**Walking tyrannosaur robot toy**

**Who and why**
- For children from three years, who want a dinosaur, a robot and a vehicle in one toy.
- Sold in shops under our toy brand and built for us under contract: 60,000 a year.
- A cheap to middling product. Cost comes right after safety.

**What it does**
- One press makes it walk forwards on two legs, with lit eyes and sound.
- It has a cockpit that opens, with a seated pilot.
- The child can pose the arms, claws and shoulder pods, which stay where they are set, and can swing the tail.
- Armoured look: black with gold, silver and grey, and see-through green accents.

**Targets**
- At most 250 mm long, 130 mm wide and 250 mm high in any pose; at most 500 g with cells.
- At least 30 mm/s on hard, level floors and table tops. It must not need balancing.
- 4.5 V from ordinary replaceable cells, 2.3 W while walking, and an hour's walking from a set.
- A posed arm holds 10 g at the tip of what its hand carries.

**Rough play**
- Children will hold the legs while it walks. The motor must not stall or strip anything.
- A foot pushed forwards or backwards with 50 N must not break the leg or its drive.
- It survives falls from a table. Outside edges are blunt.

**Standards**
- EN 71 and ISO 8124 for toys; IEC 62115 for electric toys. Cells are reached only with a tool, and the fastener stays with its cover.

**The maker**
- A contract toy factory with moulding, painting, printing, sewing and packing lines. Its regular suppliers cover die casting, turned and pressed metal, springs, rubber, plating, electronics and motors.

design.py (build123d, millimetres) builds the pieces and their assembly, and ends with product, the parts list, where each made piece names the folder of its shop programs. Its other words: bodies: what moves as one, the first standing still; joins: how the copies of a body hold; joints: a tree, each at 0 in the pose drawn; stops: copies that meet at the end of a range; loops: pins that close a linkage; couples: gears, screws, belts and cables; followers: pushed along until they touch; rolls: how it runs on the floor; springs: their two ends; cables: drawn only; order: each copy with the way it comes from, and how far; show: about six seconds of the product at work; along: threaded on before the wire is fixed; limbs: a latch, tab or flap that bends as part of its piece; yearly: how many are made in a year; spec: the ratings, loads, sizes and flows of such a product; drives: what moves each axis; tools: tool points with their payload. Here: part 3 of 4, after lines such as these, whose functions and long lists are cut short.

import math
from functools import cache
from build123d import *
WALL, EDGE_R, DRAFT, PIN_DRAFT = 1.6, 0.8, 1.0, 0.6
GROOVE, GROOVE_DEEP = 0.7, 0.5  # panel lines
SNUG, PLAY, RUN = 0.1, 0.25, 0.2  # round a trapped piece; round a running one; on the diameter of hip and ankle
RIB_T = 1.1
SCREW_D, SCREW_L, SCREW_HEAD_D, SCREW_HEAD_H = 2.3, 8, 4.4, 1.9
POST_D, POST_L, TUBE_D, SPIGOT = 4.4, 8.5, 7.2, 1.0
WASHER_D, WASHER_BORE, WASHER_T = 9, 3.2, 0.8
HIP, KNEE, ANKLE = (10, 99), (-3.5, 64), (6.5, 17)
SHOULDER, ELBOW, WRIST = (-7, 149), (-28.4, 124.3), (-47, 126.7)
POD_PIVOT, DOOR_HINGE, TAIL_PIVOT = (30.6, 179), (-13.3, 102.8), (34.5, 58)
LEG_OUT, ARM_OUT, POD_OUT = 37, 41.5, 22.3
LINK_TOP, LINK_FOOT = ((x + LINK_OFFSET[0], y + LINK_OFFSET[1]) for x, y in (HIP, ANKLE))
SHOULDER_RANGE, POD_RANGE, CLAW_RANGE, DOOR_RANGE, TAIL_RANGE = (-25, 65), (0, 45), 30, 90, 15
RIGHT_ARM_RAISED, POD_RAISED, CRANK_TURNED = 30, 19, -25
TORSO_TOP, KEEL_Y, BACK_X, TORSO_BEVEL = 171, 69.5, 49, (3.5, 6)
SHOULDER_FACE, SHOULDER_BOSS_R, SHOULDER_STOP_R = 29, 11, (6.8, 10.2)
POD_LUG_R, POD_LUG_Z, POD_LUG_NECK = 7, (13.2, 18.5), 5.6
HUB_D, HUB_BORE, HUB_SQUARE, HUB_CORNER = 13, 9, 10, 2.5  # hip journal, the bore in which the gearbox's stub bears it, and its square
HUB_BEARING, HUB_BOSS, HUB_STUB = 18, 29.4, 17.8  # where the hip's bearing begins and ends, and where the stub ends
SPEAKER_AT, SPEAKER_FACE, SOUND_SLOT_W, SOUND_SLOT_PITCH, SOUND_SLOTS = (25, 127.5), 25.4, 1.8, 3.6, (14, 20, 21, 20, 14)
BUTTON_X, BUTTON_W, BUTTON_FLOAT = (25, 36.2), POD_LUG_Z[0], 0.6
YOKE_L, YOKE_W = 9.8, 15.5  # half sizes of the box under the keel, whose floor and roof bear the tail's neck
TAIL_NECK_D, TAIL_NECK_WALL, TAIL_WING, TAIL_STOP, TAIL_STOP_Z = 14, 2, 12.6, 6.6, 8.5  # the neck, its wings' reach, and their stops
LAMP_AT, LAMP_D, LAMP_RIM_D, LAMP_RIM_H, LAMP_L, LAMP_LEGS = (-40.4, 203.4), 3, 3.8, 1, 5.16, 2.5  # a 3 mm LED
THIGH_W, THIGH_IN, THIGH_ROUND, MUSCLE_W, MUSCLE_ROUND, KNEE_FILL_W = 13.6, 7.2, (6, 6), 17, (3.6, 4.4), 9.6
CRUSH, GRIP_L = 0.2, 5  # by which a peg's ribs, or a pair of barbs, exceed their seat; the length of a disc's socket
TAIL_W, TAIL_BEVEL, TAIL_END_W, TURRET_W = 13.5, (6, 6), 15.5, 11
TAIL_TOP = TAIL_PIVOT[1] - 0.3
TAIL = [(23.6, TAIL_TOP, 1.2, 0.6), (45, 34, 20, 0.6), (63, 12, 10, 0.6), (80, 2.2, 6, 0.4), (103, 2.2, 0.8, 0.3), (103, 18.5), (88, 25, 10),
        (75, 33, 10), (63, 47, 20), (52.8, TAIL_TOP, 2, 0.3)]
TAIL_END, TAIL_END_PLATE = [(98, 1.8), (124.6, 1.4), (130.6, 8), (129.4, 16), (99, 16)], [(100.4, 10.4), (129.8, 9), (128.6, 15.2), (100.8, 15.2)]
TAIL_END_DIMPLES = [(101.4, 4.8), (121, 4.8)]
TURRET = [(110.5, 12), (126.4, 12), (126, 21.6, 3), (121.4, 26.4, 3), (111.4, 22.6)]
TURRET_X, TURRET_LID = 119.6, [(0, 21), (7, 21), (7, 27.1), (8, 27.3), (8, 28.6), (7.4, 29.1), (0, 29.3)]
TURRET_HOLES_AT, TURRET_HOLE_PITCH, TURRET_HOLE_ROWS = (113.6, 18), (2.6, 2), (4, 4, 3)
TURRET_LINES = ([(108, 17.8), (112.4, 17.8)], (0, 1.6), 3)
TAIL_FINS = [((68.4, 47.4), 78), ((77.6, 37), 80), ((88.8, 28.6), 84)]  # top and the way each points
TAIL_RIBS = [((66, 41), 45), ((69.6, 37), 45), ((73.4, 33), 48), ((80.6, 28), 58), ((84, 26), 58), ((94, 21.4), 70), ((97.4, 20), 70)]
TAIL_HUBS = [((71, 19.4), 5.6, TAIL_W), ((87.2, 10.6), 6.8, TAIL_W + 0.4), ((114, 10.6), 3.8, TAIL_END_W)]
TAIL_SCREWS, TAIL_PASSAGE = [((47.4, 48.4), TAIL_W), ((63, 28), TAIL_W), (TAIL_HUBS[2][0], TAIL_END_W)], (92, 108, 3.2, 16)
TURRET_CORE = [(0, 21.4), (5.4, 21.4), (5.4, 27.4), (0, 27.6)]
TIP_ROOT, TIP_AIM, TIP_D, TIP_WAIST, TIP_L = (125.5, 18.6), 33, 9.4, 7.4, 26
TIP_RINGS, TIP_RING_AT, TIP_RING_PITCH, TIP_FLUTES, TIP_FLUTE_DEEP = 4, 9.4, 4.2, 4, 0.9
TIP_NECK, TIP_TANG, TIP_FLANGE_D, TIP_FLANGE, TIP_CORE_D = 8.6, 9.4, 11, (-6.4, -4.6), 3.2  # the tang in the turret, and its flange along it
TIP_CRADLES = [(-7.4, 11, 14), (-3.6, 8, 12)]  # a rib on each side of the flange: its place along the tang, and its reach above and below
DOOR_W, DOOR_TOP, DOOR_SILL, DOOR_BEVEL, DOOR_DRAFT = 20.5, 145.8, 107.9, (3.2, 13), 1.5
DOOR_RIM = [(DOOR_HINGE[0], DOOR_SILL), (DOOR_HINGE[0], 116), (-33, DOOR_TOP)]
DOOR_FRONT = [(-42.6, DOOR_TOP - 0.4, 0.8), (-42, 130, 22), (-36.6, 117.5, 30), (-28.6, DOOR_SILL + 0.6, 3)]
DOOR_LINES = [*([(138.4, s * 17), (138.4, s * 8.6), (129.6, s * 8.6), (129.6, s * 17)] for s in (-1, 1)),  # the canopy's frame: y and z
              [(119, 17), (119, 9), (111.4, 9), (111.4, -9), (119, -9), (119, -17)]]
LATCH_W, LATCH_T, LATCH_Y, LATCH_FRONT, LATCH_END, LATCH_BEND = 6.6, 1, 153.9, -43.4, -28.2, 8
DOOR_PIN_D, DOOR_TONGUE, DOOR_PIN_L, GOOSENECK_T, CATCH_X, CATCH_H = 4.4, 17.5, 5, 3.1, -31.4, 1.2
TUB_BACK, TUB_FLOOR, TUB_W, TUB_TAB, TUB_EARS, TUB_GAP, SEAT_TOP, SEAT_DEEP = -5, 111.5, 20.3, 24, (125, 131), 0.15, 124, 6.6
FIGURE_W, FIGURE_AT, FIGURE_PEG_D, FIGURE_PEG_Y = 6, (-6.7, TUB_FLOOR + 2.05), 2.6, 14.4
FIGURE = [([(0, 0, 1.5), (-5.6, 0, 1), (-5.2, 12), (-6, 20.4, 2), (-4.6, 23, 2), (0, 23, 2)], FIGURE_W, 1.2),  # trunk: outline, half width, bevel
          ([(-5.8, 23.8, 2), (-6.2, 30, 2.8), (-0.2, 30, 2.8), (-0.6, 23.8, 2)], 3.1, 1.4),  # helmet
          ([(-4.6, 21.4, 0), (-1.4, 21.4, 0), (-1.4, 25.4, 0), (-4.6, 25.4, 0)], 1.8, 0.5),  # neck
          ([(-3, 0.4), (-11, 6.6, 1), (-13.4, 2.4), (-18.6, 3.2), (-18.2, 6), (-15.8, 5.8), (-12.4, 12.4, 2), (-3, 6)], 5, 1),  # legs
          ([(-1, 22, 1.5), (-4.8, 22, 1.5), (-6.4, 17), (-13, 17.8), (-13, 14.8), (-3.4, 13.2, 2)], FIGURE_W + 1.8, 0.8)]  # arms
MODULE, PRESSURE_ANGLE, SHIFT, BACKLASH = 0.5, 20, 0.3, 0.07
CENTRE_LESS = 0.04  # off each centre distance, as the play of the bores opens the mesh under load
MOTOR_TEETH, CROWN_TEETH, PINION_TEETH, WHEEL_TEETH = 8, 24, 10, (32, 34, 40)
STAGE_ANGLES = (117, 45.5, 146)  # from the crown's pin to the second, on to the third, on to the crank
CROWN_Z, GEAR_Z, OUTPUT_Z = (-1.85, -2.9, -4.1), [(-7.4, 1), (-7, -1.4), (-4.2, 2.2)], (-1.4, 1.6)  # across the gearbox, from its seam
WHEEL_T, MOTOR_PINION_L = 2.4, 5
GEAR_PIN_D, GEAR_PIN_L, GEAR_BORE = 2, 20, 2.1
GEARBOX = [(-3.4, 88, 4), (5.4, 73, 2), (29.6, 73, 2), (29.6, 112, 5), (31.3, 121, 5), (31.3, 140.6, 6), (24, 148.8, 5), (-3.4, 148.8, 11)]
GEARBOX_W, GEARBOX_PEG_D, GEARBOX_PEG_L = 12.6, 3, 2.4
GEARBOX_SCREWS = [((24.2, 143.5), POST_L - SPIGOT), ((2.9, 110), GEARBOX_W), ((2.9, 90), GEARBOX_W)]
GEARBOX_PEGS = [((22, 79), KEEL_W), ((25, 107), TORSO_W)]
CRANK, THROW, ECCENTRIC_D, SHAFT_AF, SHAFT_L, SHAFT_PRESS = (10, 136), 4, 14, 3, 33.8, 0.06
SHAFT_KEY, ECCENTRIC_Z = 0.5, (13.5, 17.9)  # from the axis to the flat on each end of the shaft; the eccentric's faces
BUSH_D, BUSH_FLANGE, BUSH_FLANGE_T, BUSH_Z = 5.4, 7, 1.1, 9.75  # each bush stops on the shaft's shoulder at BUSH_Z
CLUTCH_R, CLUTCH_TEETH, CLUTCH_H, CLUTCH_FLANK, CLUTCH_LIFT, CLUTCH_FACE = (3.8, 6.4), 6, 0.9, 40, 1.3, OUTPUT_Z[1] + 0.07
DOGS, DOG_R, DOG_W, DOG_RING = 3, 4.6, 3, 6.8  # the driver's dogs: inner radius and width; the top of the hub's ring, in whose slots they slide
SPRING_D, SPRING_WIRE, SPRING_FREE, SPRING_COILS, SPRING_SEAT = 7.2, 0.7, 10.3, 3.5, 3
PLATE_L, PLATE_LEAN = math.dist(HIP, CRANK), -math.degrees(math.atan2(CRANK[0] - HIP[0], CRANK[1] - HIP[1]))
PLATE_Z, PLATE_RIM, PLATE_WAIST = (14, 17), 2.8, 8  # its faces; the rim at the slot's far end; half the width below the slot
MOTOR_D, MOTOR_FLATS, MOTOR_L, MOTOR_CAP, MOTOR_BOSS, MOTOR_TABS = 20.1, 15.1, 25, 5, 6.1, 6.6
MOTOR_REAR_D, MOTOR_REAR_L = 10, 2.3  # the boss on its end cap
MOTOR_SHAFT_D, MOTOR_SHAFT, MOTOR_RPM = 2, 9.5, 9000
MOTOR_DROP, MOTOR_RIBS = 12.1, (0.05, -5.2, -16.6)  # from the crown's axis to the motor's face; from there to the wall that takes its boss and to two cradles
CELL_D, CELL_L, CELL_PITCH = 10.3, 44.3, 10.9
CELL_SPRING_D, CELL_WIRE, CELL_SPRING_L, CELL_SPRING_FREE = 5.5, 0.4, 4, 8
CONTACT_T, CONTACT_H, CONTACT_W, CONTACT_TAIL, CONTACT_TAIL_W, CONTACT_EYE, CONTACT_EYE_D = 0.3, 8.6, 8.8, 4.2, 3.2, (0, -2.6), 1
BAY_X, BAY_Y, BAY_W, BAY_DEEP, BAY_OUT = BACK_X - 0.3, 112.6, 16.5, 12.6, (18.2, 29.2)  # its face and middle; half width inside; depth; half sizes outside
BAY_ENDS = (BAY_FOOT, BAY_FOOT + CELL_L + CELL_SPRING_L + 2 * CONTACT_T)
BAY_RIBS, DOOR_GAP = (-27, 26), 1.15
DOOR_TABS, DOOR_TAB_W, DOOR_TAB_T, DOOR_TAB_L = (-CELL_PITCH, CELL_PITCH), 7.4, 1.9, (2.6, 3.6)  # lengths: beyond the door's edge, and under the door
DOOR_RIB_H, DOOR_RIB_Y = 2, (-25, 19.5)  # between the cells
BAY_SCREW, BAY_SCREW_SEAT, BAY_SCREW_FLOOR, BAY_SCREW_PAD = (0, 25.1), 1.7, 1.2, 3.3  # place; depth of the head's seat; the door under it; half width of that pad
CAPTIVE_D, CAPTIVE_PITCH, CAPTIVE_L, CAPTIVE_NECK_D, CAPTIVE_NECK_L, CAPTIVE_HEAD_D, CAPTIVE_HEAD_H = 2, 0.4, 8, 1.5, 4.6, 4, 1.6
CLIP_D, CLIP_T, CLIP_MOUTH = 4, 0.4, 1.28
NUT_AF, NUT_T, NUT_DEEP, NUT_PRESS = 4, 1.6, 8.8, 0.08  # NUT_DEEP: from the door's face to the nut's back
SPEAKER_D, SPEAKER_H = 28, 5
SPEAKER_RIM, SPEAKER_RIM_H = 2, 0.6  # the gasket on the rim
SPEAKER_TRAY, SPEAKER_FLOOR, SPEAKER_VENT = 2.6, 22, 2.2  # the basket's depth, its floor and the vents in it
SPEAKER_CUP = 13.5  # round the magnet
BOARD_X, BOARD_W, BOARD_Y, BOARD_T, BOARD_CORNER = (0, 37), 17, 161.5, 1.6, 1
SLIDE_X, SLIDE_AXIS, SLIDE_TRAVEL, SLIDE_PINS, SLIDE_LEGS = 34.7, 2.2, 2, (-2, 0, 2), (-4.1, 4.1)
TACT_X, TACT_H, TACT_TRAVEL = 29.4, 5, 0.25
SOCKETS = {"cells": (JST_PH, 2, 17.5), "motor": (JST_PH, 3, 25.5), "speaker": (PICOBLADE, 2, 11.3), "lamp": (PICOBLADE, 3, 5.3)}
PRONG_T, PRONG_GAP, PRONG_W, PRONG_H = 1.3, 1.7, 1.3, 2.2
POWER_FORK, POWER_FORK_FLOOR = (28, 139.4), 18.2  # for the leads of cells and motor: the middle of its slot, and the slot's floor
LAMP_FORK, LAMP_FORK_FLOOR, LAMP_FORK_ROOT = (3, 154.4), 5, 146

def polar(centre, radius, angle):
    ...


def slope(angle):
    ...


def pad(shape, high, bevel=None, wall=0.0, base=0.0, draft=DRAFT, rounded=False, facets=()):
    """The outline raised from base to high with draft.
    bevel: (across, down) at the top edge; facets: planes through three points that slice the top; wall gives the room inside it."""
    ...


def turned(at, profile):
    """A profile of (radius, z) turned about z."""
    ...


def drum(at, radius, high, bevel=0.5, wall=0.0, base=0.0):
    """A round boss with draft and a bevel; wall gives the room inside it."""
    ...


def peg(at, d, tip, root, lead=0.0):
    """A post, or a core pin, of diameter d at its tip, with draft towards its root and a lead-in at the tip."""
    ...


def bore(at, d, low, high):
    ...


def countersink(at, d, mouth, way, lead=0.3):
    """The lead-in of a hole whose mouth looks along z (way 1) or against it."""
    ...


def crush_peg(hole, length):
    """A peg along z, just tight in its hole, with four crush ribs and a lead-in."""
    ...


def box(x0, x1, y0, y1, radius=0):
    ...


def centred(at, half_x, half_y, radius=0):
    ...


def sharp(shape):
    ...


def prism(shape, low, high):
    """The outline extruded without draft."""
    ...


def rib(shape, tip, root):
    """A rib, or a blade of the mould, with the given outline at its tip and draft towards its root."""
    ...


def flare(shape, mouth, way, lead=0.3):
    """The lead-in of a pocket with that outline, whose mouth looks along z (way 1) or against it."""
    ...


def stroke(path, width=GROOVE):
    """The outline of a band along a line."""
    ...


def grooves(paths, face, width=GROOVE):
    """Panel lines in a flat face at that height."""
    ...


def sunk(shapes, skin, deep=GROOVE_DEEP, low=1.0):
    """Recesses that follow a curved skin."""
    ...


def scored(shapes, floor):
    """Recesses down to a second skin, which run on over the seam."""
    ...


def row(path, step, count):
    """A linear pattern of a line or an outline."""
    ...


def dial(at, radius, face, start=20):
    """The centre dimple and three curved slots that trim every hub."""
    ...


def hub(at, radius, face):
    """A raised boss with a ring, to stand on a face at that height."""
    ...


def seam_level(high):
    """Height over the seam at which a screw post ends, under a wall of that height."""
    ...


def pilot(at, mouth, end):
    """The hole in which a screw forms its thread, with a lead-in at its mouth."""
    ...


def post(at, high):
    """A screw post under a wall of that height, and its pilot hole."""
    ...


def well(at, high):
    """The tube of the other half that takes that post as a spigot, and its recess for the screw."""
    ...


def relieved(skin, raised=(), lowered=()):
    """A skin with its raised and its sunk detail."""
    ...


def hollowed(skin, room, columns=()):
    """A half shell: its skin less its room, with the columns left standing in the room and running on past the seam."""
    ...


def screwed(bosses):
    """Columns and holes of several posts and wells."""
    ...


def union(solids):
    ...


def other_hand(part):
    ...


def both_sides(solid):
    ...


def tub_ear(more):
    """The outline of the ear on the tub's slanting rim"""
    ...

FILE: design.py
# ---------------------------------------------------------------- tail


def about_upright(x, profile):
    """Half of a profile of (radius, y) turned about an upright axis on the seam."""
    return Solid.revolve(Face(Wire.make_polygon([(x - r, y, 0) for r, y in profile])), 180, Axis((x, 0, 0), (0, 1, 0)))


def tail_form(wall):
    solids = [pad(TAIL, TAIL_W, TAIL_BEVEL, wall), pad(TAIL_END, TAIL_END_W, (1.4, 1.4), wall), pad(TURRET, TURRET_W, (1, 1), wall)]
    return union(solids + ([pad(box(*TAIL_PASSAGE), TAIL_W, (1.4, 1.4), wall)] if wall else [drum(at, radius + 0.6, high) for at, radius, high in TAIL_HUBS[:2]]))


def tail_wing(wall):
    """A wedge on the neck, between the yoke's floor and roof. At each end of the swing a flank lies flat on its stop"""
    x, y = TAIL_PIVOT
    root = (TAIL_STOP - 0.06) / math.cos(math.radians(TAIL_RANGE))
    flanks = [[(x + s * root, 0, 0), (x + s * root, 1, 0), (x + s * (root - slope(TAIL_RANGE)), 0, 1)] for s in (-1, 1)]
    return pad(box(x - YOKE_L, x + YOKE_L, y + WALL + 0.3, KEEL_Y - 0.3), TAIL_WING, wall=wall, facets=flanks)


@cache
def tail_skin():
    """With hubs, fins, ribs and the turret's lid; and the winged neck that turns in the yoke"""
    raised = [hub(at, radius, high) for at, radius, high in TAIL_HUBS]
    raised += [pad([(*c[:2], 2.4) for c in stroke([polar(tip, -13, way), polar(tip, 2.8, way)], 5.4)], 2, (0.7, 0.7)) for tip, way in TAIL_FINS]
    raised += [about_upright(TURRET_X, TURRET_LID), pad(TAIL_END_PLATE, TAIL_END_W + 0.7, (0.6, 0.6), base=10)]
    neck, top = TAIL_NECK_D / 2, KEEL_Y + WALL + 0.4
    raised += [about_upright(TAIL_PIVOT[0], [(0, TAIL_TOP - 1), (neck, TAIL_TOP - 1), (neck, top), (0, top + 0.7)]), tail_wing(0)]
    (u, v), (across, up) = TURRET_HOLES_AT, TURRET_HOLE_PITCH
    lowered = [bore((u + across * (i + j % 2 / 2), v + up * j), 1.2, TURRET_W - GROOVE_DEEP, 20) for j, count in enumerate(TURRET_HOLE_ROWS) for i in range(count)]
    lowered += [bore(at, 2, TAIL_END_W - GROOVE_DEEP, 20) for at in TAIL_END_DIMPLES] + [dial(at, radius / 2, high + 1.3)[0] for at, radius, high in TAIL_HUBS]
    lowered += scored([stroke(path) for path in row(*TURRET_LINES)], pad(TURRET, TURRET_W, (1, 1), GROOVE_DEEP))
    lowered += sunk([stroke([polar(p, -8, way), polar(p, 4, way)], 1) for p, way in TAIL_RIBS], pad(TAIL, TAIL_W, TAIL_BEVEL), 0.7, 7.2)
    return relieved(tail_form(0), raised, lowered)


def tip_plane():
    return Plane((*TIP_ROOT, 0), x_dir=(0, 0, 1), z_dir=(*polar((0, 0), 1, TIP_AIM), 0))


def tail_half(right):
    columns, holes = screwed([(well if right else post)(at, high) for at, high in TAIL_SCREWS])
    x, r, deck = TAIL_PIVOT[0], TAIL_NECK_D / 2 - TAIL_NECK_WALL, TAIL_TOP - 2.8
    columns += [rib(box(x - 15, x + r + 1, deck, TAIL_TOP), 0, 20), rib(box(x + r + 0.4, x + r + 2, deck - 20, TAIL_TOP), 0, 20)]  # a deck and a bulkhead under the neck
    for along, above, below in TIP_CRADLES:
        middle = polar(TIP_ROOT, along, TIP_AIM)
        columns.append(rib(stroke([polar(middle, above, TIP_AIM + 90), polar(middle, below, TIP_AIM - 90)], 1.7), 0, 20))
    neck_core = about_upright(x, [(0, deck - 0.3), (r, deck - 0.3), (r, KEEL_Y + 5), (0, KEEL_Y + 5)])
    with BuildPart() as tail:
        add(hollowed(tail_skin(), tail_form(WALL), columns))
        add([*holes, tip_plane() * tip_neck(SNUG), neck_core, tail_wing(TAIL_NECK_WALL), about_upright(TURRET_X, TURRET_CORE)], mode=Mode.SUBTRACT)
    return tail.part


def make_tail_left():
    return tail_half(False)


def make_tail_right():
    return other_hand(tail_half(True))


def tip_neck(more=0.0):
    """The tip's neck, and the tang with its flange that is trapped in the turret"""
    flange, neck, back, front = TIP_FLANGE_D / 2 + more, TIP_NECK / 2 + more, TIP_FLANGE[0] - more, TIP_FLANGE[1] + more
    return turned((0, 0), [(0, -TIP_TANG - more), (neck, 0.2 - TIP_TANG - more), (neck, back), (flange, back + 0.1), (flange, front - 0.1), (neck, front),
                           (neck, TIP_RING_AT + 0.3), (0, TIP_RING_AT + 0.3)])


def tip_core():
    return peg((0, 0), TIP_CORE_D, 2.2 - TIP_TANG, TIP_L + 20)


def make_tail_tip(cored=True):
    """A ribbed and fluted barrel along z."""
    ring = [(TIP_WAIST / 2, 0), (TIP_D / 2, 0.5), (TIP_D / 2, 2.7), (TIP_WAIST / 2, 3.2)]
    rings = [(r, TIP_RING_AT + TIP_RING_PITCH * k + z) for k in range(TIP_RINGS) for r, z in ring]
    with BuildPart() as tip:
        with BuildSketch(Plane.XZ):
            Polygon((0, TIP_RING_AT), *rings, (TIP_WAIST / 2 - 0.5, TIP_L + 1), (0, TIP_L + 1.2), align=None)
        revolve(axis=Axis.Z)
        with PolarLocations(TIP_D / 2 - TIP_FLUTE_DEEP, TIP_FLUTES, 180 / TIP_FLUTES):
            add(prism(sharp([(0, 0), polar((0, 0), 3, -48), polar((0, 0), 3, 48)]), TIP_RING_AT, TIP_L + 2), mode=Mode.SUBTRACT)
        add(tip_neck())
        if cored:
            add(tip_core(), mode=Mode.SUBTRACT)
    return tip.part


# ---------------------------------------------------------------- chest door, cockpit and pilot


def door_form(wall):
    x, taper = DOOR_HINGE[0], slope(DOOR_DRAFT)
    sill, top = (lambda at: DOOR_SILL + (x - at) * taper), (lambda at: DOOR_TOP + (at - DOOR_RIM[-1][0]) * taper)
    brow, *front, chin = DOOR_FRONT
    shape = [(0, sill(0), 0, 0), (0, top(0), 0, 0), (brow[0], top(brow[0]), brow[2]), *front, (chin[0], sill(chin[0]), chin[2], 0)]
    return pad(shape, DOOR_W + 0.6, DOOR_BEVEL, wall, draft=0, facets=[[(x, 0, DOOR_W), (x, 9, DOOR_W), (x - 40, 0, DOOR_W - 40 * taper)]])


def make_chest_door():
    """It is drawn from its mould forwards. Its latch is a leaf with a barb; its hinge pins lie on the parting, at the end of a gooseneck"""
    (x, y), pin, neck = DOOR_HINGE, DOOR_PIN_D / 2, DOOR_SILL - DOOR_HINGE[1]
    front, back, root, (rim_x, _), pin_end = LATCH_FRONT, LATCH_FRONT + WALL, DOOR_TOP - 4.8, DOOR_RIM[-1], DOOR_TONGUE + DOOR_PIN_L
    barb = [(CATCH_X, LATCH_Y), (CATCH_X + 0.25, LATCH_Y + CATCH_H), (CATCH_X + 1, LATCH_Y + CATCH_H), (LATCH_END, LATCH_Y - 0.1), (LATCH_END, LATCH_Y - LATCH_T)]
    latch = [(front, root, 0.4), (front, LATCH_Y - 0.3, 2.4), *sharp(barb), (back, LATCH_Y - LATCH_T - 0.45, 1),
             *sharp([(back, DOOR_TOP + 0.35), (rim_x + 1, DOOR_TOP + 0.15), (rim_x + 1, DOOR_TOP - 1), (back, root)])]
    on_arc = lambda radius, up: (x + math.sqrt(radius**2 - up**2), y + up)
    behind = sharp([(x, 90), *DOOR_RIM[1:], (rim_x - 0.4, DOOR_TOP + 1.2), (10, DOOR_TOP + 1.2), (10, 90)])
    with BuildPart() as half:
        add([door_form(0), pad(latch, LATCH_W + 1, draft=0, facets=[[(x, 0, LATCH_W + 0.15), (x, 9, LATCH_W + 0.15), (x - 40, 0, LATCH_W - 0.35)]])])
        add([door_form(WALL), prism(behind, -1, 30)], mode=Mode.SUBTRACT)
        with BuildSketch() as gooseneck:
            with BuildLine():
                arm = Polyline(on_arc(neck + GOOSENECK_T, 1 - pin), polar(DOOR_HINGE, pin, -80), (x, y + pin), on_arc(neck, pin + 0.1))
                RadiusArc(arm @ 1, (x, y + neck), -neck)
                sill = Polyline((x, y + neck), (x, y + neck + WALL), on_arc(neck + GOOSENECK_T, neck + WALL - 0.1))
                RadiusArc(sill @ 1, arm @ 0, neck + GOOSENECK_T)
            make_face()
        add(Solid.extrude(gooseneck.face(), (0, 0, DOOR_TONGUE + 1)).split(Plane((x, y, DOOR_TONGUE), z_dir=(slope(DOOR_DRAFT), 0, 1)), Keep.BOTTOM))
        with Locations(Location((x, y), 90)):
            add(turned((0, 0), [(0, 0), (pin, 0), (pin, pin_end - 0.4), (pin - 0.4, pin_end), (0, pin_end)]))
    with BuildPart() as door:
        add(both_sides(half.part.solid()))
        ahead = Plane((-50, 0, 0), x_dir=(0, 1, 0), z_dir=(1, 0, 0))
        floor = union(both_sides(door_form(0))).translate((GROOVE_DEEP, 0, 0))
        add([(ahead * prism(stroke(line, 0.9), 0, 26)).cut(floor) for line in DOOR_LINES], mode=Mode.SUBTRACT)
    return door.part


def make_cockpit_tub():
    """It is drawn from its mould backwards. Two ears hold it in the torso, and the door shuts against its rim"""
    back = Plane((DOOR_RIM[-1][0], 0, 0), x_dir=(0, 1, 0), z_dir=(1, 0, 0))
    shape, deep = box(TUB_FLOOR - 0.3, DOOR_TOP, -TUB_W, TUB_W, 3), TUB_BACK - DOOR_RIM[-1][0]
    seat = [rib(box(TUB_FLOOR - 2, SEAT_TOP, side * (FIGURE_W + 0.2), side * (FIGURE_W + 1.4)), deep - SEAT_DEEP, deep) for side in (-1, 1)]
    rim = [(x + TUB_GAP, y) for x, y in DOOR_RIM[1:]]
    with BuildPart() as tub:
        add([back * pad(shape, deep, (2, 2)), prism(tub_ear(0), -TUB_TAB, TUB_TAB)])
        add(back * pad(shape, deep, (2, 2), WALL).cut(*seat), mode=Mode.SUBTRACT)
        add(prism(sharp([(rim[0][0], 100), *rim, (rim[1][0], 150), (-40, 150), (-40, 100)]), -30, 30), mode=Mode.SUBTRACT)
        add(back * bore((FIGURE_AT[1] + FIGURE_PEG_Y, 0), FIGURE_PEG_D, deep - 3, deep + 1), mode=Mode.SUBTRACT)
    return tub.part


def make_pilot():
    """Seated, with his origin under his back and a peg that plugs into the seat"""
    back = Plane((0, FIGURE_PEG_Y, 0), x_dir=(0, 1, 0), z_dir=(1, 0, 0))
    with BuildPart() as figure:
        add([solid for shape, wide, bevel in FIGURE for solid in both_sides(pad(shape, wide, (bevel, bevel)))])
        add(back * crush_peg(FIGURE_PEG_D, 2.3))
    return figure.part


# ---------------------------------------------------------------- walking drive


def gear_pins():
    """Axes of crown, second and third wheel, stepped back from the crank."""
    places = [CRANK]
    for teeth, angle in zip(WHEEL_TEETH[::-1], STAGE_ANGLES[::-1]):
        places.append(polar(places[-1], -(MODULE * (teeth + PINION_TEETH) / 2 - CENTRE_LESS), angle))
    return places[:0:-1]


def spur(teeth, shift, low, high):
    """Involute teeth, with one tooth on x."""
    pitch, pressure = MODULE * teeth / 2, math.radians(PRESSURE_ANGLE)
    base, tip, root = pitch * math.cos(pressure), pitch + MODULE * (1 + shift - 0.15 * (teeth <= PINION_TEETH)), pitch - MODULE * (1.25 - shift)
    involute = lambda a: math.tan(a) - a
    thick = MODULE * (math.pi / 2 + 2 * shift * math.tan(pressure)) - BACKLASH
    half = lambda r: math.degrees(thick / (2 * pitch) + involute(pressure) - involute(math.acos(min(base / r, 1))))
    foot, edges = max(base, root), []
    for k in range(teeth):
        at = lambda r, side, step=0: (*polar((0, 0), r, (k + step) * 360 / teeth + side * half(r)), low)
        edges += [Edge.make_three_point_arc(at(foot, side), at((foot + tip) / 2, side), at(tip, side)) for side in (-1, 1)]
        edges += [Edge.make_line(at(tip, -1), at(tip, 1)), Edge.make_line(at(root, 1), at(root, -1, 1))]
        edges += [Edge.make_line(at(root, side), at(foot, side)) for side in (-1, 1) if foot > root]
    return Solid.extrude(Face(Wire(edges)), (0, 0, high - low))


def hexagon(across):
    return [(*polar((0, 0), across / math.sqrt(3), 60 * k), 0) for k in range(6)]


def keyed_hole(mouth, end):
    """The press fit on an end of the crank shaft, with its lead-in. The key's flat looks along y."""
    w, key = (SHAFT_AF - SHAFT_PRESS) / 2, SHAFT_KEY - SHAFT_PRESS / 2
    section = sharp([(-w, key), (-w, -w * slope(30)), (0, -2 * w * slope(30)), (w, -w * slope(30)), (w, key)])
    return [prism(section, mouth, end), flare(section, mouth, -1)]


def make_motor_pinion():
    """Pressed on until the shaft's end meets the flat ram."""
    with BuildPart() as pinion:
        add(spur(MOTOR_TEETH, 0.5, 0, MOTOR_PINION_L))
        Hole((MOTOR_SHAFT_D - 0.06) / 2)  # on the knurl of the motor's shaft
        add(countersink((0, 0), MOTOR_SHAFT_D - 0.06, 0, -1, 0.2), mode=Mode.SUBTRACT)
    return pinion.part


def make_crown_wheel():
    radius, (tips, roots, back), (low, high) = MODULE * CROWN_TEETH / 2, CROWN_Z, GEAR_Z[0]
    section = lambda z, w: Wire.make_polygon([(radius - 0.3, -w, z), (radius + 0.75, -w - 0.02, z), (radius + 0.75, w + 0.02, z), (radius - 0.3, w, z)])
    with BuildPart() as crown:
        add([bore((0, 0), 2 * radius + 1.7, back, roots), drum((0, 0), 2, high, 0.2, base=roots), spur(PINION_TEETH, SHIFT, low, back)])
        with PolarLocations(0, CROWN_TEETH):
            add(Solid.make_loft([section(roots - 0.2, 0.5), section(tips, 0.14)]))
        Hole(GEAR_BORE / 2)
    return crown.part


def compound_gear(teeth, low, high):
    with BuildPart() as gear:
        add([spur(teeth, -SHIFT, low, low + WHEEL_T), spur(PINION_TEETH, SHIFT, low + WHEEL_T, high)])
        Hole(GEAR_BORE / 2)
    return gear.part


def make_second_gear():
    return compound_gear(WHEEL_TEETH[0], *GEAR_Z[1])


def make_third_gear():
    return compound_gear(WHEEL_TEETH[1], *GEAR_Z[2])


def v_teeth(base):
    """Radial teeth under that height, with sloping flanks."""
    root = 0.25 + (CLUTCH_H + 0.05) / slope(CLUTCH_FLANK)
    section = [(CLUTCH_R[0], y, base - z) for y, z in ((-root, -0.1), (root, -0.1), (0.25, CLUTCH_H - 0.05), (-0.25, CLUTCH_H - 0.05))]
    tooth = Solid.extrude(Face(Wire.make_polygon(section)), (CLUTCH_R[1] - CLUTCH_R[0] - 0.25, 0, 0))
    return [tooth.rotate(Axis.Z, 360 * k / CLUTCH_TEETH) for k in range(CLUTCH_TEETH)]


def make_output_gear():
    """Loose on the hexagon's corners; the clutch hub's teeth sit in its V grooves."""
    with BuildPart() as gear:
        add([spur(WHEEL_TEETH[2], -SHIFT, *OUTPUT_Z), peg((0, 0), 6, -BUSH_Z, OUTPUT_Z[0] + 0.5)])
        add(v_teeth(CLUTCH_FACE - 0.02), mode=Mode.SUBTRACT)
        add(peg((0, 0), SHAFT_AF + 0.56, OUTPUT_Z[1] + 0.5, -BUSH_Z - 0.5), mode=Mode.SUBTRACT)
    return gear.part


def make_clutch_hub():
    """It slides against its spring. Its bore is round: the torque leaves by the slots in its ring, far enough out for their friction not to lock it."""
    wide = DOG_W / 2 + SNUG
    with BuildPart() as clutch:
        add([drum((0, 0), CLUTCH_R[1], DOG_RING, 0.2, base=CLUTCH_FACE), *v_teeth(CLUTCH_FACE)])
        add(peg((0, 0), 2 * DOG_R, SPRING_SEAT, BUSH_Z), mode=Mode.SUBTRACT)
        with PolarLocations(0, DOGS):
            add(pad(box(DOG_R - 1, CLUTCH_R[1] + 1, -wide, wide), BUSH_Z, base=SPRING_SEAT, draft=-PIN_DRAFT), mode=Mode.SUBTRACT)
        add(peg((0, 0), BUSH_D, BUSH_Z - CLUTCH_LIFT, SPRING_SEAT - 0.5, 0.2))
        add(peg((0, 0), SHAFT_AF + 0.56, BUSH_Z, 0), mode=Mode.SUBTRACT)
    return clutch.part


def make_clutch_driver():
    """The crank's left bush, with the spring's seat and the dogs that reach into the hub's slots."""
    (_, outer), skirt, tip = CLUTCH_R, DOG_RING + CLUTCH_LIFT + SNUG, SPRING_SEAT + CLUTCH_LIFT + SNUG
    ring = turned((0, 0), [(DOG_R + 0.1, tip), (outer - 0.1, tip), (outer, BUSH_Z + BUSH_FLANGE_T), (DOG_R, BUSH_Z + BUSH_FLANGE_T)])
    with BuildPart() as driver:
        with PolarLocations(0, DOGS):
            add(rib(box(DOG_R - 1, outer + 1, -DOG_W / 2, DOG_W / 2), tip, skirt))
        add(bore((0, 0), 2 * outer + 2, skirt, ECCENTRIC_Z[0]))
        add(ring, mode=Mode.INTERSECT)
        add(bush_body(2 * DOG_R + 1))
        add(keyed_hole(BUSH_Z, SHAFT_L), mode=Mode.SUBTRACT)
    return driver.part


def coil_room(d, wire, length):
    """The tube that a fitted coil spring takes up."""
    with BuildPart() as spring:
        with BuildSketch():
            Circle(d / 2)
            Circle(d / 2 - wire, mode=Mode.SUBTRACT)
        extrude(amount=length)
    return spring.part


def make_clutch_spring():
    return coil_room(SPRING_D, SPRING_WIRE, BUSH_Z - SPRING_SEAT)


def bush_body(flange):
    """A journal with its flange. Its end is the eccentric's stop."""
    with BuildPart() as bush:
        with BuildSketch(Plane.XY.offset(BUSH_Z)):
            Circle(BUSH_D / 2)
        extrude(amount=ECCENTRIC_Z[0] - BUSH_Z)
        chamfer(bush.edges().sort_by(Axis.Z)[-1], 0.3)
        with BuildSketch(Plane.XY.offset(BUSH_Z)):
            Circle(flange / 2)
        extrude(amount=BUSH_FLANGE_T)
    return bush.part


def make_shaft_bush():
    with BuildPart() as bush:
        add(bush_body(BUSH_FLANGE))
        add(keyed_hole(BUSH_Z, SHAFT_L), mode=Mode.SUBTRACT)
    return bush.part


def make_crank_shaft():
    """A flat on each end, looking along x, leaves a shoulder for the bush, and lets the eccentrics go on only half a turn apart."""
    with BuildPart() as shaft:
        with BuildSketch():
            RegularPolygon(SHAFT_AF / 2, 6, major_radius=False)
        extrude(amount=SHAFT_L / 2, both=True)
        add(both_sides(prism(box(SHAFT_KEY, SHAFT_AF, -SHAFT_AF, SHAFT_AF), BUSH_Z, SHAFT_L)), mode=Mode.SUBTRACT)
    return shaft.part


def make_eccentric():
    """Its throw points along x. Its hole is blind, so that it can't go on the wrong way round."""
    low, high = ECCENTRIC_Z
    with BuildPart() as eccentric:
        add(drum((THROW, 0), ECCENTRIC_D / 2, high, 0.4, base=low))
        add([*keyed_hole(low, SHAFT_L / 2 + SNUG), peg((THROW + 2.2, 0), 6, low + 1.5, 20)], mode=Mode.SUBTRACT)
    return eccentric.part


def make_leg_plate():
    """The slotted lever on the hip's journal; its slot lies along y. The journal runs in the torso's bearing and on the gearbox's stub."""
    low, high = PLATE_Z
    wide, far, near = ECCENTRIC_D / 2 + 0.15, PLATE_L + THROW + 0.4, PLATE_L - THROW - 0.4
    side, heel, end = wide + PLATE_RIM, HUB_D / 2 + 2, LEG_OUT - THIGH_IN - 0.05
    square = (HUB_SQUARE - SNUG) / 2 + (LEG_OUT - end + 1) * slope(PIN_DRAFT)  # at its root
    flank = lambda y: (side + (far - y) * THROW / PLATE_L, y)  # leans by the plate's swing: the rim grows towards its root, and clears the tub
    half = [(heel + 0.6, -heel, 8), (PLATE_WAIST, 15, 10), (*flank(near - wide), 6), (*flank(far + side), 9)]
    with BuildPart() as plate:
        add(pad([*half, *((-x, y, r) for x, y, r in half[::-1])], high, base=low))
        add(drum((0, 0), HUB_D / 2 + 1.4, HUB_BEARING - 0.2, 0.2, base=high - 1))  # thrust collar
        add([peg((0, 0), HUB_D, end, high, 0.3), pad(centred((0, 0), square, square, HUB_CORNER + 0.1), LEG_OUT, (0.7, 0.7), base=end - 1, draft=PIN_DRAFT)])
        add(prism(box(-wide, wide, near - wide, far + wide, 6.5), low - 1, high + 1), mode=Mode.SUBTRACT)
        add([peg((0, 0), HUB_BORE, end - 2, low - 1), countersink((0, 0), HUB_BORE + 0.3, low, -1), peg((0, 0), HUB_SQUARE - 2 * WALL, LEG_OUT - WALL, end - 3)], mode=Mode.SUBTRACT)
        add(peg((0, 0), POST_D - 0.1, LEG_OUT + WALL - SCREW_L, LEG_OUT - 1))  # takes the hip's screw
        add(pilot((0, 0), LEG_OUT, end), mode=Mode.SUBTRACT)
    return plate.part


def motor_plane():
    """The motor's face, with its shaft up along z."""
    x, y = gear_pins()[0]
    return Plane((x, y - MOTOR_DROP, 0), x_dir=(1, 0, 0), z_dir=(0, 1, 0))


def motor_can(more, top, bottom):
    return bore((0, 0), MOTOR_D + 2 * more, bottom, top) & prism(box(-15, 15, -MOTOR_FLATS / 2 - more, MOTOR_FLATS / 2 + more), bottom, top)


def lead_forks():
    """The forks' blades, and their slots with a lead-in. One stands on the gearbox's side, the other on its top."""
    reach, half = PRONG_GAP / 2 + PRONG_W, PRONG_T / 2
    blades = [rib(centred(POWER_FORK, reach, half), POWER_FORK_FLOOR + PRONG_H, GEARBOX_W - 1),
              rib(box(LAMP_FORK[0] - half, LAMP_FORK[0] + half, LAMP_FORK_ROOT, LAMP_FORK[1] + reach), LAMP_FORK_FLOOR + PRONG_H, 0)]
    gaps = [(centred(POWER_FORK, PRONG_GAP / 2, PRONG_T), POWER_FORK_FLOOR), (centred(LAMP_FORK, PRONG_T, PRONG_GAP / 2), LAMP_FORK_FLOOR)]
    return blades, [solid for gap, floor in gaps for solid in (rib(gap, floor, floor + PRONG_H), flare(gap, floor + PRONG_H, 1))]


def gearbox_half(right):
    columns, holes = screwed([(well if right else post)(at, high) for at, high in GEARBOX_SCREWS])
    x, y, _ = motor_plane().origin
    columns += [peg(at, POST_D, (-low if right else high) + 0.15, 20) for at, (low, high) in zip(gear_pins(), GEAR_Z)]
    columns += [rib(box(x - 11.4, x + 12, y + a, y + a + 1.3), 0, 20) for a in MOTOR_RIBS]
    pegs = [peg(at, GEARBOX_PEG_D, GEARBOX_W + GEARBOX_PEG_L, GEARBOX_W - 1, 0.4) for at, _ in GEARBOX_PEGS]
    pegs += [peg(HIP, HUB_BORE, HUB_STUB, GEARBOX_W - 1, 0.5), drum(HIP, HUB_D / 2, PLATE_Z[0] - 0.2, 0.2, base=GEARBOX_W - 1)]  # the hip's inner bearing and thrust face
    holes += [peg(HIP, HUB_BORE - 2 * WALL, GEARBOX_W, 25), countersink(CRANK, BUSH_D + 0.2, GEARBOX_W - WALL, -1, 0.2)]
    skin, room = (pad(GEARBOX, GEARBOX_W, (0.8, 0.8), wall) for wall in (0, WALL))
    can = (motor_plane() * motor_can(0.05, 1, -MOTOR_L - 1)) & rib(box(x - 15, x + 15, y - MOTOR_L - 0.02, y + 0.02), 8, -1)
    tabs = [rib(box(x + s * (MOTOR_REAR_D / 2 - 1), x + s * (MOTOR_TABS + 1.4), y - MOTOR_L - 3, y - MOTOR_L + 1), 1.6, -1) for s in (-1, 1)]
    blades, slots = lead_forks() if right else ([], [])
    with BuildPart() as half:
        add(hollowed(relieved(skin, pegs + blades, slots), room, columns))
        add([can, motor_plane() * bore((0, 0), MOTOR_BOSS + SNUG, -1, 2), motor_plane() * bore((0, 0), MOTOR_REAR_D + 2 * SNUG, -MOTOR_L - 3, -MOTOR_L + 1), *tabs], mode=Mode.SUBTRACT)
        add([*holes, bore(CRANK, BUSH_D + 0.2, 8, 15), *(peg(at, GEAR_PIN_D, GEAR_PIN_L / 2 + 0.2, -4) for at in gear_pins())], mode=Mode.SUBTRACT)
    return half.part


def make_gearbox_left():
    return gearbox_half(False)


def make_gearbox_right():
    return other_hand(gearbox_half(True))


# ---------------------------------------------------------------- supply and controls


def contact_places():
    """Middle, end of the bay (1 above, -1 below) and width of each contact: two links, then the plus and the minus terminal."""
    return [(-CELL_PITCH / 2, -1, CONTACT_W + CELL_PITCH), (CELL_PITCH / 2, 1, CONTACT_W + CELL_PITCH), (-CELL_PITCH, 1, CONTACT_W), (CELL_PITCH, -1, CONTACT_W)]

def make_battery_box():
    """z points out of the robot's back. The bay takes three IEC R03 cells."""
    (w, h), deck, floor, tail = BAY_OUT, -WALL - SNUG, -BAY_SCREW_SEAT - BAY_SCREW_FLOOR, CONTACT_TAIL_W / 2 + 0.2
    lip = [(-0.03, -0.5), (1.4, -0.5), (1.4, 1.4), (-0.7, 1.4), (-0.7, CONTACT_T), (-0.03, CONTACT_T)]  # from a contact's edge, and from the bay's end
    with BuildPart() as bay:
        add([rib(box(-w + 0.25, w - 0.25, BAY_ENDS[0] - 1.4, BAY_ENDS[1] + 1.4, 1), -BAY_DEEP - WALL, deck - 0.5),
             prism(centred((0, 0), w + 1.1, h, 1), deck - 1.5, deck), prism(centred((0, 0), w, h, 1), deck, 0)])
        add(rib(box(-BAY_SCREW_PAD - 1.5, BAY_SCREW_PAD + 1.5, BAY_ENDS[1], h - 0.2, 0.8), -NUT_DEEP, deck - 0.5))  # the nut's boss
        add([prism(centred((0, 0), w - 1, h - 1, 0.5), deck, 1), rib(box(-BAY_W, BAY_W, *BAY_ENDS, 0.3), -BAY_DEEP, 0)], mode=Mode.SUBTRACT)
        add([prism(box(-BAY_SCREW_PAD - PLAY, BAY_SCREW_PAD + PLAY, BAY_ENDS[1] - 1, h - 1), floor, 0),  # room for the door's pad and for the clip under it
             bore(BAY_SCREW, CLIP_D + 0.6, floor - CLIP_T - 0.3, 0), bore(BAY_SCREW, CAPTIVE_D + 0.3, -NUT_DEEP - 1, 0),
             prism(hexagon(NUT_AF - NUT_PRESS), -NUT_DEEP - 0.01, NUT_T - NUT_DEEP).translate((*BAY_SCREW, 0))], mode=Mode.SUBTRACT)
        for x, end, wide in contact_places():  # a rib with a lip on each edge of each contact
            add([prism([(x + s * (wide / 2 + u), BAY_ENDS[end > 0] - end * v, 0) for u, v in lip], -BAY_DEEP - 0.5, -BAY_DEEP + 3) for s in (-1, 1)])
        across = Plane((0, BAY_ENDS[1] - CONTACT_T, -BAY_DEEP), x_dir=(1, 0, 0), z_dir=(0, -1, 0))
        for k in (-1, 0, 1):  # the lips stay outside the cell, so that the shortest tip still reaches its contact
            add(across * prism([(k * CELL_PITCH + u, v, 0) for u, v in ((-3.3, 0.6), (3.3, 0.6), (5, 3.2), (-5, 3.2))], 0, CELL_L + CELL_SPRING_L), mode=Mode.SUBTRACT)
        for x, end, _ in contact_places()[2:]:  # slots for the solder tails
            add(prism(box(x - tail, x + tail, BAY_ENDS[end > 0] - end * 1.1, BAY_ENDS[end > 0] - end * 0.001), -20, -BAY_DEEP + 0.5), mode=Mode.SUBTRACT)
        add([rib(box(x - DOOR_TAB_W / 2 - 0.2, x + DOOR_TAB_W / 2 + 0.2, -h - 1, BAY_ENDS[0] + 0.5), -4.6, 1) for x in DOOR_TABS], mode=Mode.SUBTRACT)
    return bay.part


def make_battery_door():
    """Two tabs hook in at its foot, two ribs stiffen it, and a sunk captive screw shuts it."""
    (w, h), back, (hook, root) = (half - DOOR_GAP for half in BAY_OUT), -WALL - SNUG, DOOR_TAB_L
    with BuildPart() as door:
        add(pad(centred((0, 0), w, h, 0.5), 0, (0.3, 0.3), base=back))
        add([pad(box(x - DOOR_TAB_W / 2, x + DOOR_TAB_W / 2, -h - hook, -h + root, 0.8), back - DOOR_TAB_T, base=back) for x in DOOR_TABS])
        add([rib(box(x - RIB_T / 2, x + RIB_T / 2, *DOOR_RIB_Y), back - DOOR_RIB_H, back) for x in (-CELL_PITCH / 2, CELL_PITCH / 2)])
        add(pad(box(-BAY_SCREW_PAD, BAY_SCREW_PAD, BAY_SCREW[1] - BAY_SCREW_PAD, h, 0.5), -BAY_SCREW_SEAT - BAY_SCREW_FLOOR, base=back))
        with Locations(BAY_SCREW):
            CounterBoreHole(CAPTIVE_D / 2 + SNUG, CAPTIVE_HEAD_D / 2 + SNUG, BAY_SCREW_SEAT)
        add(grooves(row([(-8, 10), (8, 10)], (0, 2), 4), 0, 0.8), mode=Mode.SUBTRACT)  # thumb grip
    return door.part


def contact_outline(wide, tail):
    w, t = wide / 2, CONTACT_TAIL_W / 2
    lug = [(-t, 0, 0.3), (-t, -CONTACT_TAIL, 0.8), (t, -CONTACT_TAIL, 0.8), (t, 0, 0.3)] if tail else []
    edge = [(w, 0, 0.3), (w, 1, 0.3), (w + CRUSH / 2, 2.1, 0.3), (w, 2.5, 0.3), (w, CONTACT_H, 1)]  # with a barb that bites into the box's rib
    return [*lug, *edge, *((-x, y, r) for x, y, r in edge[::-1])]


def make_link_contact():
    with BuildPart() as contact:
        add(prism(contact_outline(CONTACT_W + CELL_PITCH, False), 0, CONTACT_T))
    return contact.part


def make_end_contact():
    with BuildPart() as contact:
        add(prism(contact_outline(CONTACT_W, True), 0, CONTACT_T))
        with Locations(CONTACT_EYE):
            Hole(CONTACT_EYE_D / 2)
    return contact.part


def make_cell_spring():
    return coil_room(CELL_SPRING_D, CELL_WIRE, CELL_SPRING_L)


def make_board():
    """x as on the robot, y to its right."""
    with BuildPart() as board:
        with BuildSketch():
            with Locations((sum(BOARD_X) / 2, 0)):
                RectangleRounded(BOARD_X[1] - BOARD_X[0], 2 * BOARD_W, BOARD_CORNER)
            with Locations(*[(SLIDE_X, y) for y in SLIDE_PINS]):
                Circle(0.45, mode=Mode.SUBTRACT)
            with Locations(*[(SLIDE_X, y) for y in SLIDE_LEGS]):
                Circle(0.75, mode=Mode.SUBTRACT)
            for (pitch, _, mouth, _, _, hole, _), poles, x in SOCKETS.values():
                with Locations((x, BOARD_W - mouth)), GridLocations(pitch, 0, poles, 1):
                    Circle(hole / 2, mode=Mode.SUBTRACT)
        extrude(amount=BOARD_T)
    return board.part


def make_start_button():
    """z points up from the push switch."""
    w, h = (BUTTON_X[1] - BUTTON_X[0]) / 2 - PLAY, BUTTON_W - PLAY
    under = TORSO_TOP - WALL - BUTTON_FLOAT - BOARD_Y - TACT_H
    with BuildPart() as button:
        add([pad(centred((0, 0), w, h, 1.5), under + 3.7, (0.9, 0.9), base=under - 0.5), prism(centred((0, 0), w, h, 1.5), under - 1.2, under - 0.5)])
        add(prism(box(-w - 1.1, w + 0.9, -h + 2, h - 2, 1), under - 1.2, under))  # flanges that keep it in the torso
        add(pad(centred((0, 0), w - 1.4, h - 1.4, 0.4), under + 2.3, base=under - 2), mode=Mode.SUBTRACT)
        add(peg((TACT_X - sum(BUTTON_X) / 2, 0), 3, 0, under + 2.8))
    return button.part


# ---------------------------------------------------------------- bought parts


def make_screw():
    with BuildPart() as screw:
        with BuildSketch(Plane.XZ):
            Polygon((0, -SCREW_L), (0.25, -SCREW_L), (SCREW_D / 2, 0.8 * SCREW_D - SCREW_L), (SCREW_D / 2, 0),
                    (SCREW_HEAD_D / 2, 0), (SCREW_HEAD_D / 2, 1.1), (1.45, SCREW_HEAD_H), (0, SCREW_HEAD_H), align=None)
        revolve(axis=Axis.Z)
        with BuildSketch(Plane.XY.offset(SCREW_HEAD_H)):  # cross recess
            Rectangle(2.2, 0.5)
            Rectangle(0.5, 2.2)
        extrude(amount=-1, mode=Mode.SUBTRACT)
    return screw.part


def make_captive_screw():
    """Its shank is necked under the head, where the clip rides, far enough for it to draw back clear of its nut."""
    r, neck, head = CAPTIVE_D / 2, CAPTIVE_NECK_D / 2, CAPTIVE_HEAD_D / 2
    with BuildPart() as screw:
        with BuildSketch(Plane.XZ):
            Polygon((0, -CAPTIVE_L), (r - 0.25, -CAPTIVE_L), (r, 0.25 - CAPTIVE_L), (r, -CAPTIVE_NECK_L), (neck, -CAPTIVE_NECK_L), (neck, 0),
                    (head, 0), (head, 0.7), (1.2, CAPTIVE_HEAD_H), (0, CAPTIVE_HEAD_H), align=None)
        revolve(axis=Axis.Z)
        with BuildSketch(Plane.XY.offset(CAPTIVE_HEAD_H)):  # cross recess
            Rectangle(2, 0.5)
            Rectangle(0.5, 2)
        extrude(amount=-1, mode=Mode.SUBTRACT)
    return screw.part


def make_clip():
    """It opens along x."""
    with BuildPart() as clip:
        with BuildSketch():
            Circle(CLIP_D / 2)
            Circle(CAPTIVE_NECK_D / 2, mode=Mode.SUBTRACT)
            Rectangle(CLIP_D, CLIP_MOUTH, align=(Align.MIN, Align.CENTER), mode=Mode.SUBTRACT)
        extrude(amount=CLIP_T)
    return clip.part


def make_nut():
    with BuildPart() as nut:
        add(prism(hexagon(NUT_AF), 0, NUT_T))
        Hole(CAPTIVE_D / 2)
    return nut.part


def make_washer():
    with BuildPart() as washer:
        Cylinder(WASHER_D / 2, WASHER_T, align=(Align.CENTER, Align.CENTER, Align.MIN))
        Hole(WASHER_BORE / 2)
    return washer.part


def o_ring(inside, cord):
    """Drawn at its free size, not squeezed"""
    with BuildPart() as ring:
        Torus((inside + cord) / 2, cord / 2)
    return ring.part


def dowel(d, length):
    with BuildPart() as pin:
        Cylinder(d / 2, length, align=(Align.CENTER, Align.CENTER, Align.MIN))
        chamfer(pin.edges().filter_by(GeomType.CIRCLE), 0.2)
    return pin.part


def make_cell():
    with BuildPart() as cell:
        add(turned((0, 0), [(0, 0), (4.75, 0), (CELL_D / 2, 0.5), (CELL_D / 2, 42.6), (4.75, 43.1), (1.85, 43.1), (1.85, CELL_L), (0, CELL_L)]))
    return cell.part


def make_lamp():
    with BuildPart() as lamp:
        Cylinder(LAMP_RIM_D / 2, LAMP_RIM_H, align=(Align.CENTER, Align.CENTER, Align.MIN))
        Cylinder(LAMP_D / 2, LAMP_L - LAMP_D / 2, align=(Align.CENTER, Align.CENTER, Align.MIN))
        with Locations((0, 0, LAMP_L - LAMP_D / 2)):
            Sphere(LAMP_D / 2)
        with Locations(*[(s * LAMP_LEGS / 2, 0, -2) for s in (-1, 1)]):
            Box(0.5, 0.5, 4)
    return lamp.part


def make_motor():
    with BuildPart() as motor:
        add(motor_can(0, 0, MOTOR_CAP - MOTOR_L))
        fillet(motor.faces().sort_by(Axis.Z)[-1].edges(), 0.9)
        add([motor_can(-0.5, MOTOR_CAP - MOTOR_L, -MOTOR_L), bore((0, 0), MOTOR_BOSS, -1, 1.6), bore((0, 0), MOTOR_REAR_D, -MOTOR_L - MOTOR_REAR_L, -MOTOR_L + 1)])
        add(bore((0, 0), MOTOR_SHAFT_D + 0.04, -2.6, 2), mode=Mode.SUBTRACT)
        with Locations(*[(s * MOTOR_TABS, 0, -MOTOR_L - 1.5) for s in (-1, 1)]):
            Box(0.4, 2, 3)
    return motor.part


def make_motor_shaft():
    with BuildPart() as shaft:
        with BuildSketch(Plane.XY.offset(MOTOR_SHAFT)):
            Circle(MOTOR_SHAFT_D / 2)
        extrude(amount=-MOTOR_SHAFT - 2.5)
        chamfer(shaft.edges().sort_by(Axis.Z)[-1], 0.2)
    return shaft.part


def make_speaker_basket():
    a, b, g = SPEAKER_D / 2 - SPEAKER_RIM - 0.8, SPEAKER_FLOOR / 2, -SPEAKER_RIM_H
    with BuildPart() as basket:
        with BuildSketch(Plane.XZ):  # 0.5 mm sheet, pressed to a tray with a flat rim
            with BuildLine():
                Polyline((0, -SPEAKER_TRAY), (b, -SPEAKER_TRAY), (a, g), (SPEAKER_D / 2, g),
                         (SPEAKER_D / 2, g - 0.5), (a + 0.5, g - 0.5), (b + 0.4, -SPEAKER_TRAY - 0.5), (0, -SPEAKER_TRAY - 0.5), close=True)
            make_face()
        revolve(axis=Axis.Z)
        with PolarLocations((SPEAKER_CUP + SPEAKER_FLOOR) / 4, 6):
            Cylinder(SPEAKER_VENT / 2, 100, mode=Mode.SUBTRACT)
        with Locations((0, 0, -SPEAKER_H)):
            Cylinder(SPEAKER_CUP / 2, SPEAKER_H - SPEAKER_TRAY, align=(Align.CENTER, Align.CENTER, Align.MIN))  # the magnet in its cup
        fillet(basket.edges().group_by(Axis.Z)[0], 0.5)
    return basket.part


def make_speaker_cone():
    a, g, c = SPEAKER_D / 2 - SPEAKER_RIM, -SPEAKER_RIM_H, SPEAKER_CUP * 0.36
    roll, low = 0.07 * SPEAKER_D, -SPEAKER_TRAY + 0.6
    with BuildPart() as cone:
        with BuildSketch(Plane.XZ):  # rim, roll, cone and dome: one curve drawn twice, 0.25 mm apart
            with BuildLine():
                for up in (0, 0.25):
                    Line((a - 0.02, g + up), (a - 0.8, g + up))
                    ThreePointArc((a - 0.8, g + up), (a - 0.8 - roll / 2, g + up + 0.1 * roll), (a - 0.8 - roll, g + up))
                    Line((a - 0.8 - roll, g + up), (c, low + up))
                    ThreePointArc((c, low + up), (c / 2, low + up + 0.19 * c), (0, low + up + 0.25 * c))
                Line((a - 0.02, g), (a - 0.02, g + 0.25))
                Line((0, low + 0.25 * c), (0, low + 0.25 * c + 0.25))
            make_face()
        revolve(axis=Axis.Z)
    return cone.part


def make_speaker_gasket():
    with BuildPart() as gasket:
        Cylinder(SPEAKER_D / 2, SPEAKER_RIM_H, align=(Align.CENTER, Align.CENTER, Align.MAX))
        Cylinder(SPEAKER_D / 2 - SPEAKER_RIM, SPEAKER_RIM_H, align=(Align.CENTER, Align.CENTER, Align.MAX), mode=Mode.SUBTRACT)
    return gasket.part


def make_speaker_terminals():
    wide, y = (SPEAKER_FLOOR - SPEAKER_CUP) / 2 - 0.6, -(SPEAKER_FLOOR + SPEAKER_CUP) / 4
    with BuildPart() as terminals:
        with Locations((0, y, -SPEAKER_TRAY - 0.5)):
            Box(SPEAKER_CUP * 0.38, wide, 0.6, align=(Align.CENTER, Align.CENTER, Align.MAX))
        with Locations(*[(s * SPEAKER_CUP * 0.1, y, -SPEAKER_TRAY - 1.1) for s in (-1, 1)]):
            Cylinder(min(wide, SPEAKER_CUP * 0.2) * 0.4, 0.2, align=(Align.CENTER, Align.CENTER, Align.MAX))  # solder
    return terminals.part


def make_slide_switch():
    """The lever points to -y."""
    with BuildPart() as switch:
        with Locations((0, 0, SLIDE_AXIS)):
            Box(8.6, 4.5, 2 * SLIDE_AXIS)
        with Locations((0, -2.25, SLIDE_AXIS)):
            Box(2 + SLIDE_TRAVEL, 2, 1.7, mode=Mode.SUBTRACT)
        with Locations(*[(x, 0, -1.2) for x in SLIDE_PINS]):
            Box(0.6, 0.4, 4)
        with Locations(*[(x, 0, -1) for x in SLIDE_LEGS]):
            Box(0.3, 1.1, 4)
    return switch.part


def make_slide_lever():
    with BuildPart() as lever:
        with Locations((-SLIDE_TRAVEL / 2, -1.3, SLIDE_AXIS)):
            Box(2, 4.95, 1.5, align=(Align.CENTER, Align.MAX, Align.CENTER))
    return lever.part


def make_push_switch():
    with BuildPart() as switch:
        Box(6, 6, 3.5, align=(Align.CENTER, Align.CENTER, Align.MIN))
        with Locations((0, 0, 3.5)):
            Cylinder(1.85, 2 * (0.8 + TACT_TRAVEL), mode=Mode.SUBTRACT)
        with Locations(*[(x, y, 0.15) for x in (-3.7, 3.7) for y in (-2.25, 2.25)]):
            Box(1.6, 0.7, 0.3)
    return switch.part


def make_push_stem():
    with BuildPart() as stem:
        add(turned((0, 0), [(0, 2.7), (1.75, 2.7), (1.75, TACT_H - 0.15), (1.6, TACT_H), (0, TACT_H)]))
    return stem.part


def plug_body(name, more=0.0):
    """The part of a plug that is inside its socket, with the rib that keys it."""
    (pitch, side, mouth, _, high, _, _), poles, _ = SOCKETS[name]
    w = pitch * (poles - 1) / 2 + side - 0.5 + more
    return union([prism(box(-w, w, 1.4, mouth + 0.5), 0.5 - more, high - 0.5 + more), prism(box(-0.4, 0.4, 1.4, mouth + 0.5), high - 1, high)])


def make_socket(name):
    """Side entry: it stands on z = 0, with its pins along x and its mouth toward y."""
    (pitch, side, mouth, back, high, hole, _), poles, _ = SOCKETS[name]
    w = pitch * (poles - 1) / 2 + side
    with BuildPart() as socket:
        add(prism(box(-w, w, -back, mouth), 0, high))
        add(plug_body(name), mode=Mode.SUBTRACT)
        with GridLocations(pitch, 0, poles, 1):
            add(bore((0, 0), hole - 0.2, -BOARD_T - 1, 0.5))
    return socket.part


def make_plug(name):
    (pitch, side, mouth, _, high, _, proud), poles, _ = SOCKETS[name]
    w = pitch * (poles - 1) / 2 + side
    with BuildPart() as plug:
        add([plug_body(name, 0.01), prism(box(-w, w, mouth + 0.2, mouth + proud), 0.3, high)])
    return plug.part


# ---------------------------------------------------------------- the pose

SIDE = Plane.XZ.location  # from the side view into the room: the robot faces -x, and its left is -y
LEFT, RIGHT = 1, -1
SIDES = (LEFT, RIGHT)
FLIP = Rot(180, 0, 0)


def about(at, angle):
    return Pos(*at) * Rot(0, 0, angle) * Pos(-at[0], -at[1])


def facing(at, z, side, angle=0):
    """On the point at, z from the seam, looking out on that side."""
    return Pos(*at, side * z) * Rot(0, 0, angle) * (Location() if side == LEFT else FLIP)


def screw_in(at, high, side):
    """A screw at the bottom of the well in the half on that side."""
    return facing(at, WALL - seam_level(high), side)


def throw_angle(side):
    return 90 + PLATE_LEAN + CRANK_TURNED + (180 if side == RIGHT else 0)


def swing(side):
    """How far the eccentric has swung that leg backwards."""
    x, y = polar(CRANK, THROW, throw_angle(side))
    return -math.degrees(math.atan2(x - HIP[0], y - HIP[1])) - PLATE_LEAN


def meshed(driver_turn, driver_teeth, teeth, line):
    """The turn of a wheel whose gap meets the driver's tooth; line points from the driver to it."""
    return line + 180 + 180 / teeth + (line - driver_turn) * driver_teeth / teeth


def gear_turns():
    """Turns of motor, crown, second and third wheel, worked back from the crank's."""
    turns = [throw_angle(LEFT)]
    for teeth, line in zip(WHEEL_TEETH[::-1], STAGE_ANGLES[::-1]):
        turns.append(meshed(turns[-1], teeth, PINION_TEETH, line + 180))
    return [90 - 180 / MOTOR_TEETH - (turns[-1] + 90) * CROWN_TEETH / MOTOR_TEETH, *turns[:0:-1]]


LEG = {s: SIDE * Pos(0, 0, s * LEG_OUT) * about(HIP, swing(s)) for s in SIDES}
LINK = {s: SIDE * Pos(0, 0, s * LEG_OUT) * about(LINK_TOP, swing(s)) for s in SIDES}
FOOT = {s: LEG[s] * about(ANKLE, -swing(s)) for s in SIDES}
ARM = {s: SIDE * Pos(0, 0, s * ARM_OUT) * about(SHOULDER, -RIGHT_ARM_RAISED * (s == RIGHT)) for s in SIDES}
PODS = {s: SIDE * Pos(*POD_PIVOT, s * POD_OUT) * Rot(0, 0, -POD_RAISED) for s in SIDES}
BAY_AT = Plane((BAY_X, 0, BAY_Y), x_dir=(0, 1, 0), z_dir=(1, 0, 0)).location
BOARD_TOP, BOARD_UNDER = Pos(0, 0, BOARD_Y), Pos(0, 0, BOARD_Y - BOARD_T)
MOTOR_AT = SIDE * motor_plane().location
SLIDE_AT = BOARD_UNDER * Plane((SLIDE_X, 0, 0), x_dir=(0, -1, 0), z_dir=(0, 0, -1)).location
SOCKET_AT = {name: BOARD_UNDER * Plane((x, BOARD_W - series[2], 0), x_dir=(-1, 0, 0), z_dir=(0, 0, -1)).location for name, (series, _, x) in SOCKETS.items()}
SPEAKER = SIDE * facing(SPEAKER_AT, SPEAKER_FACE, RIGHT)
PIVOTS = [SIDE * facing(at, face + WALL, s) for at, face in ((SHOULDER, SHOULDER_FACE), (POD_PIVOT, POD_LUG_Z[1])) for s in SIDES]
CONTACTS = [BAY_AT * Plane((x, BAY_ENDS[end > 0], -BAY_DEEP), x_dir=(end, 0, 0), z_dir=(0, -end, 0)).location for x, end, _ in contact_places()]
CELL_SEATS = [BAY_AT * Plane((k * CELL_PITCH, BAY_ENDS[end > 0] - end * CONTACT_T, CELL_D / 2 - BAY_DEEP), x_dir=(1, 0, 0), z_dir=(0, -end, 0)).location
              for k, end in ((-1, -1), (0, 1), (1, -1))]
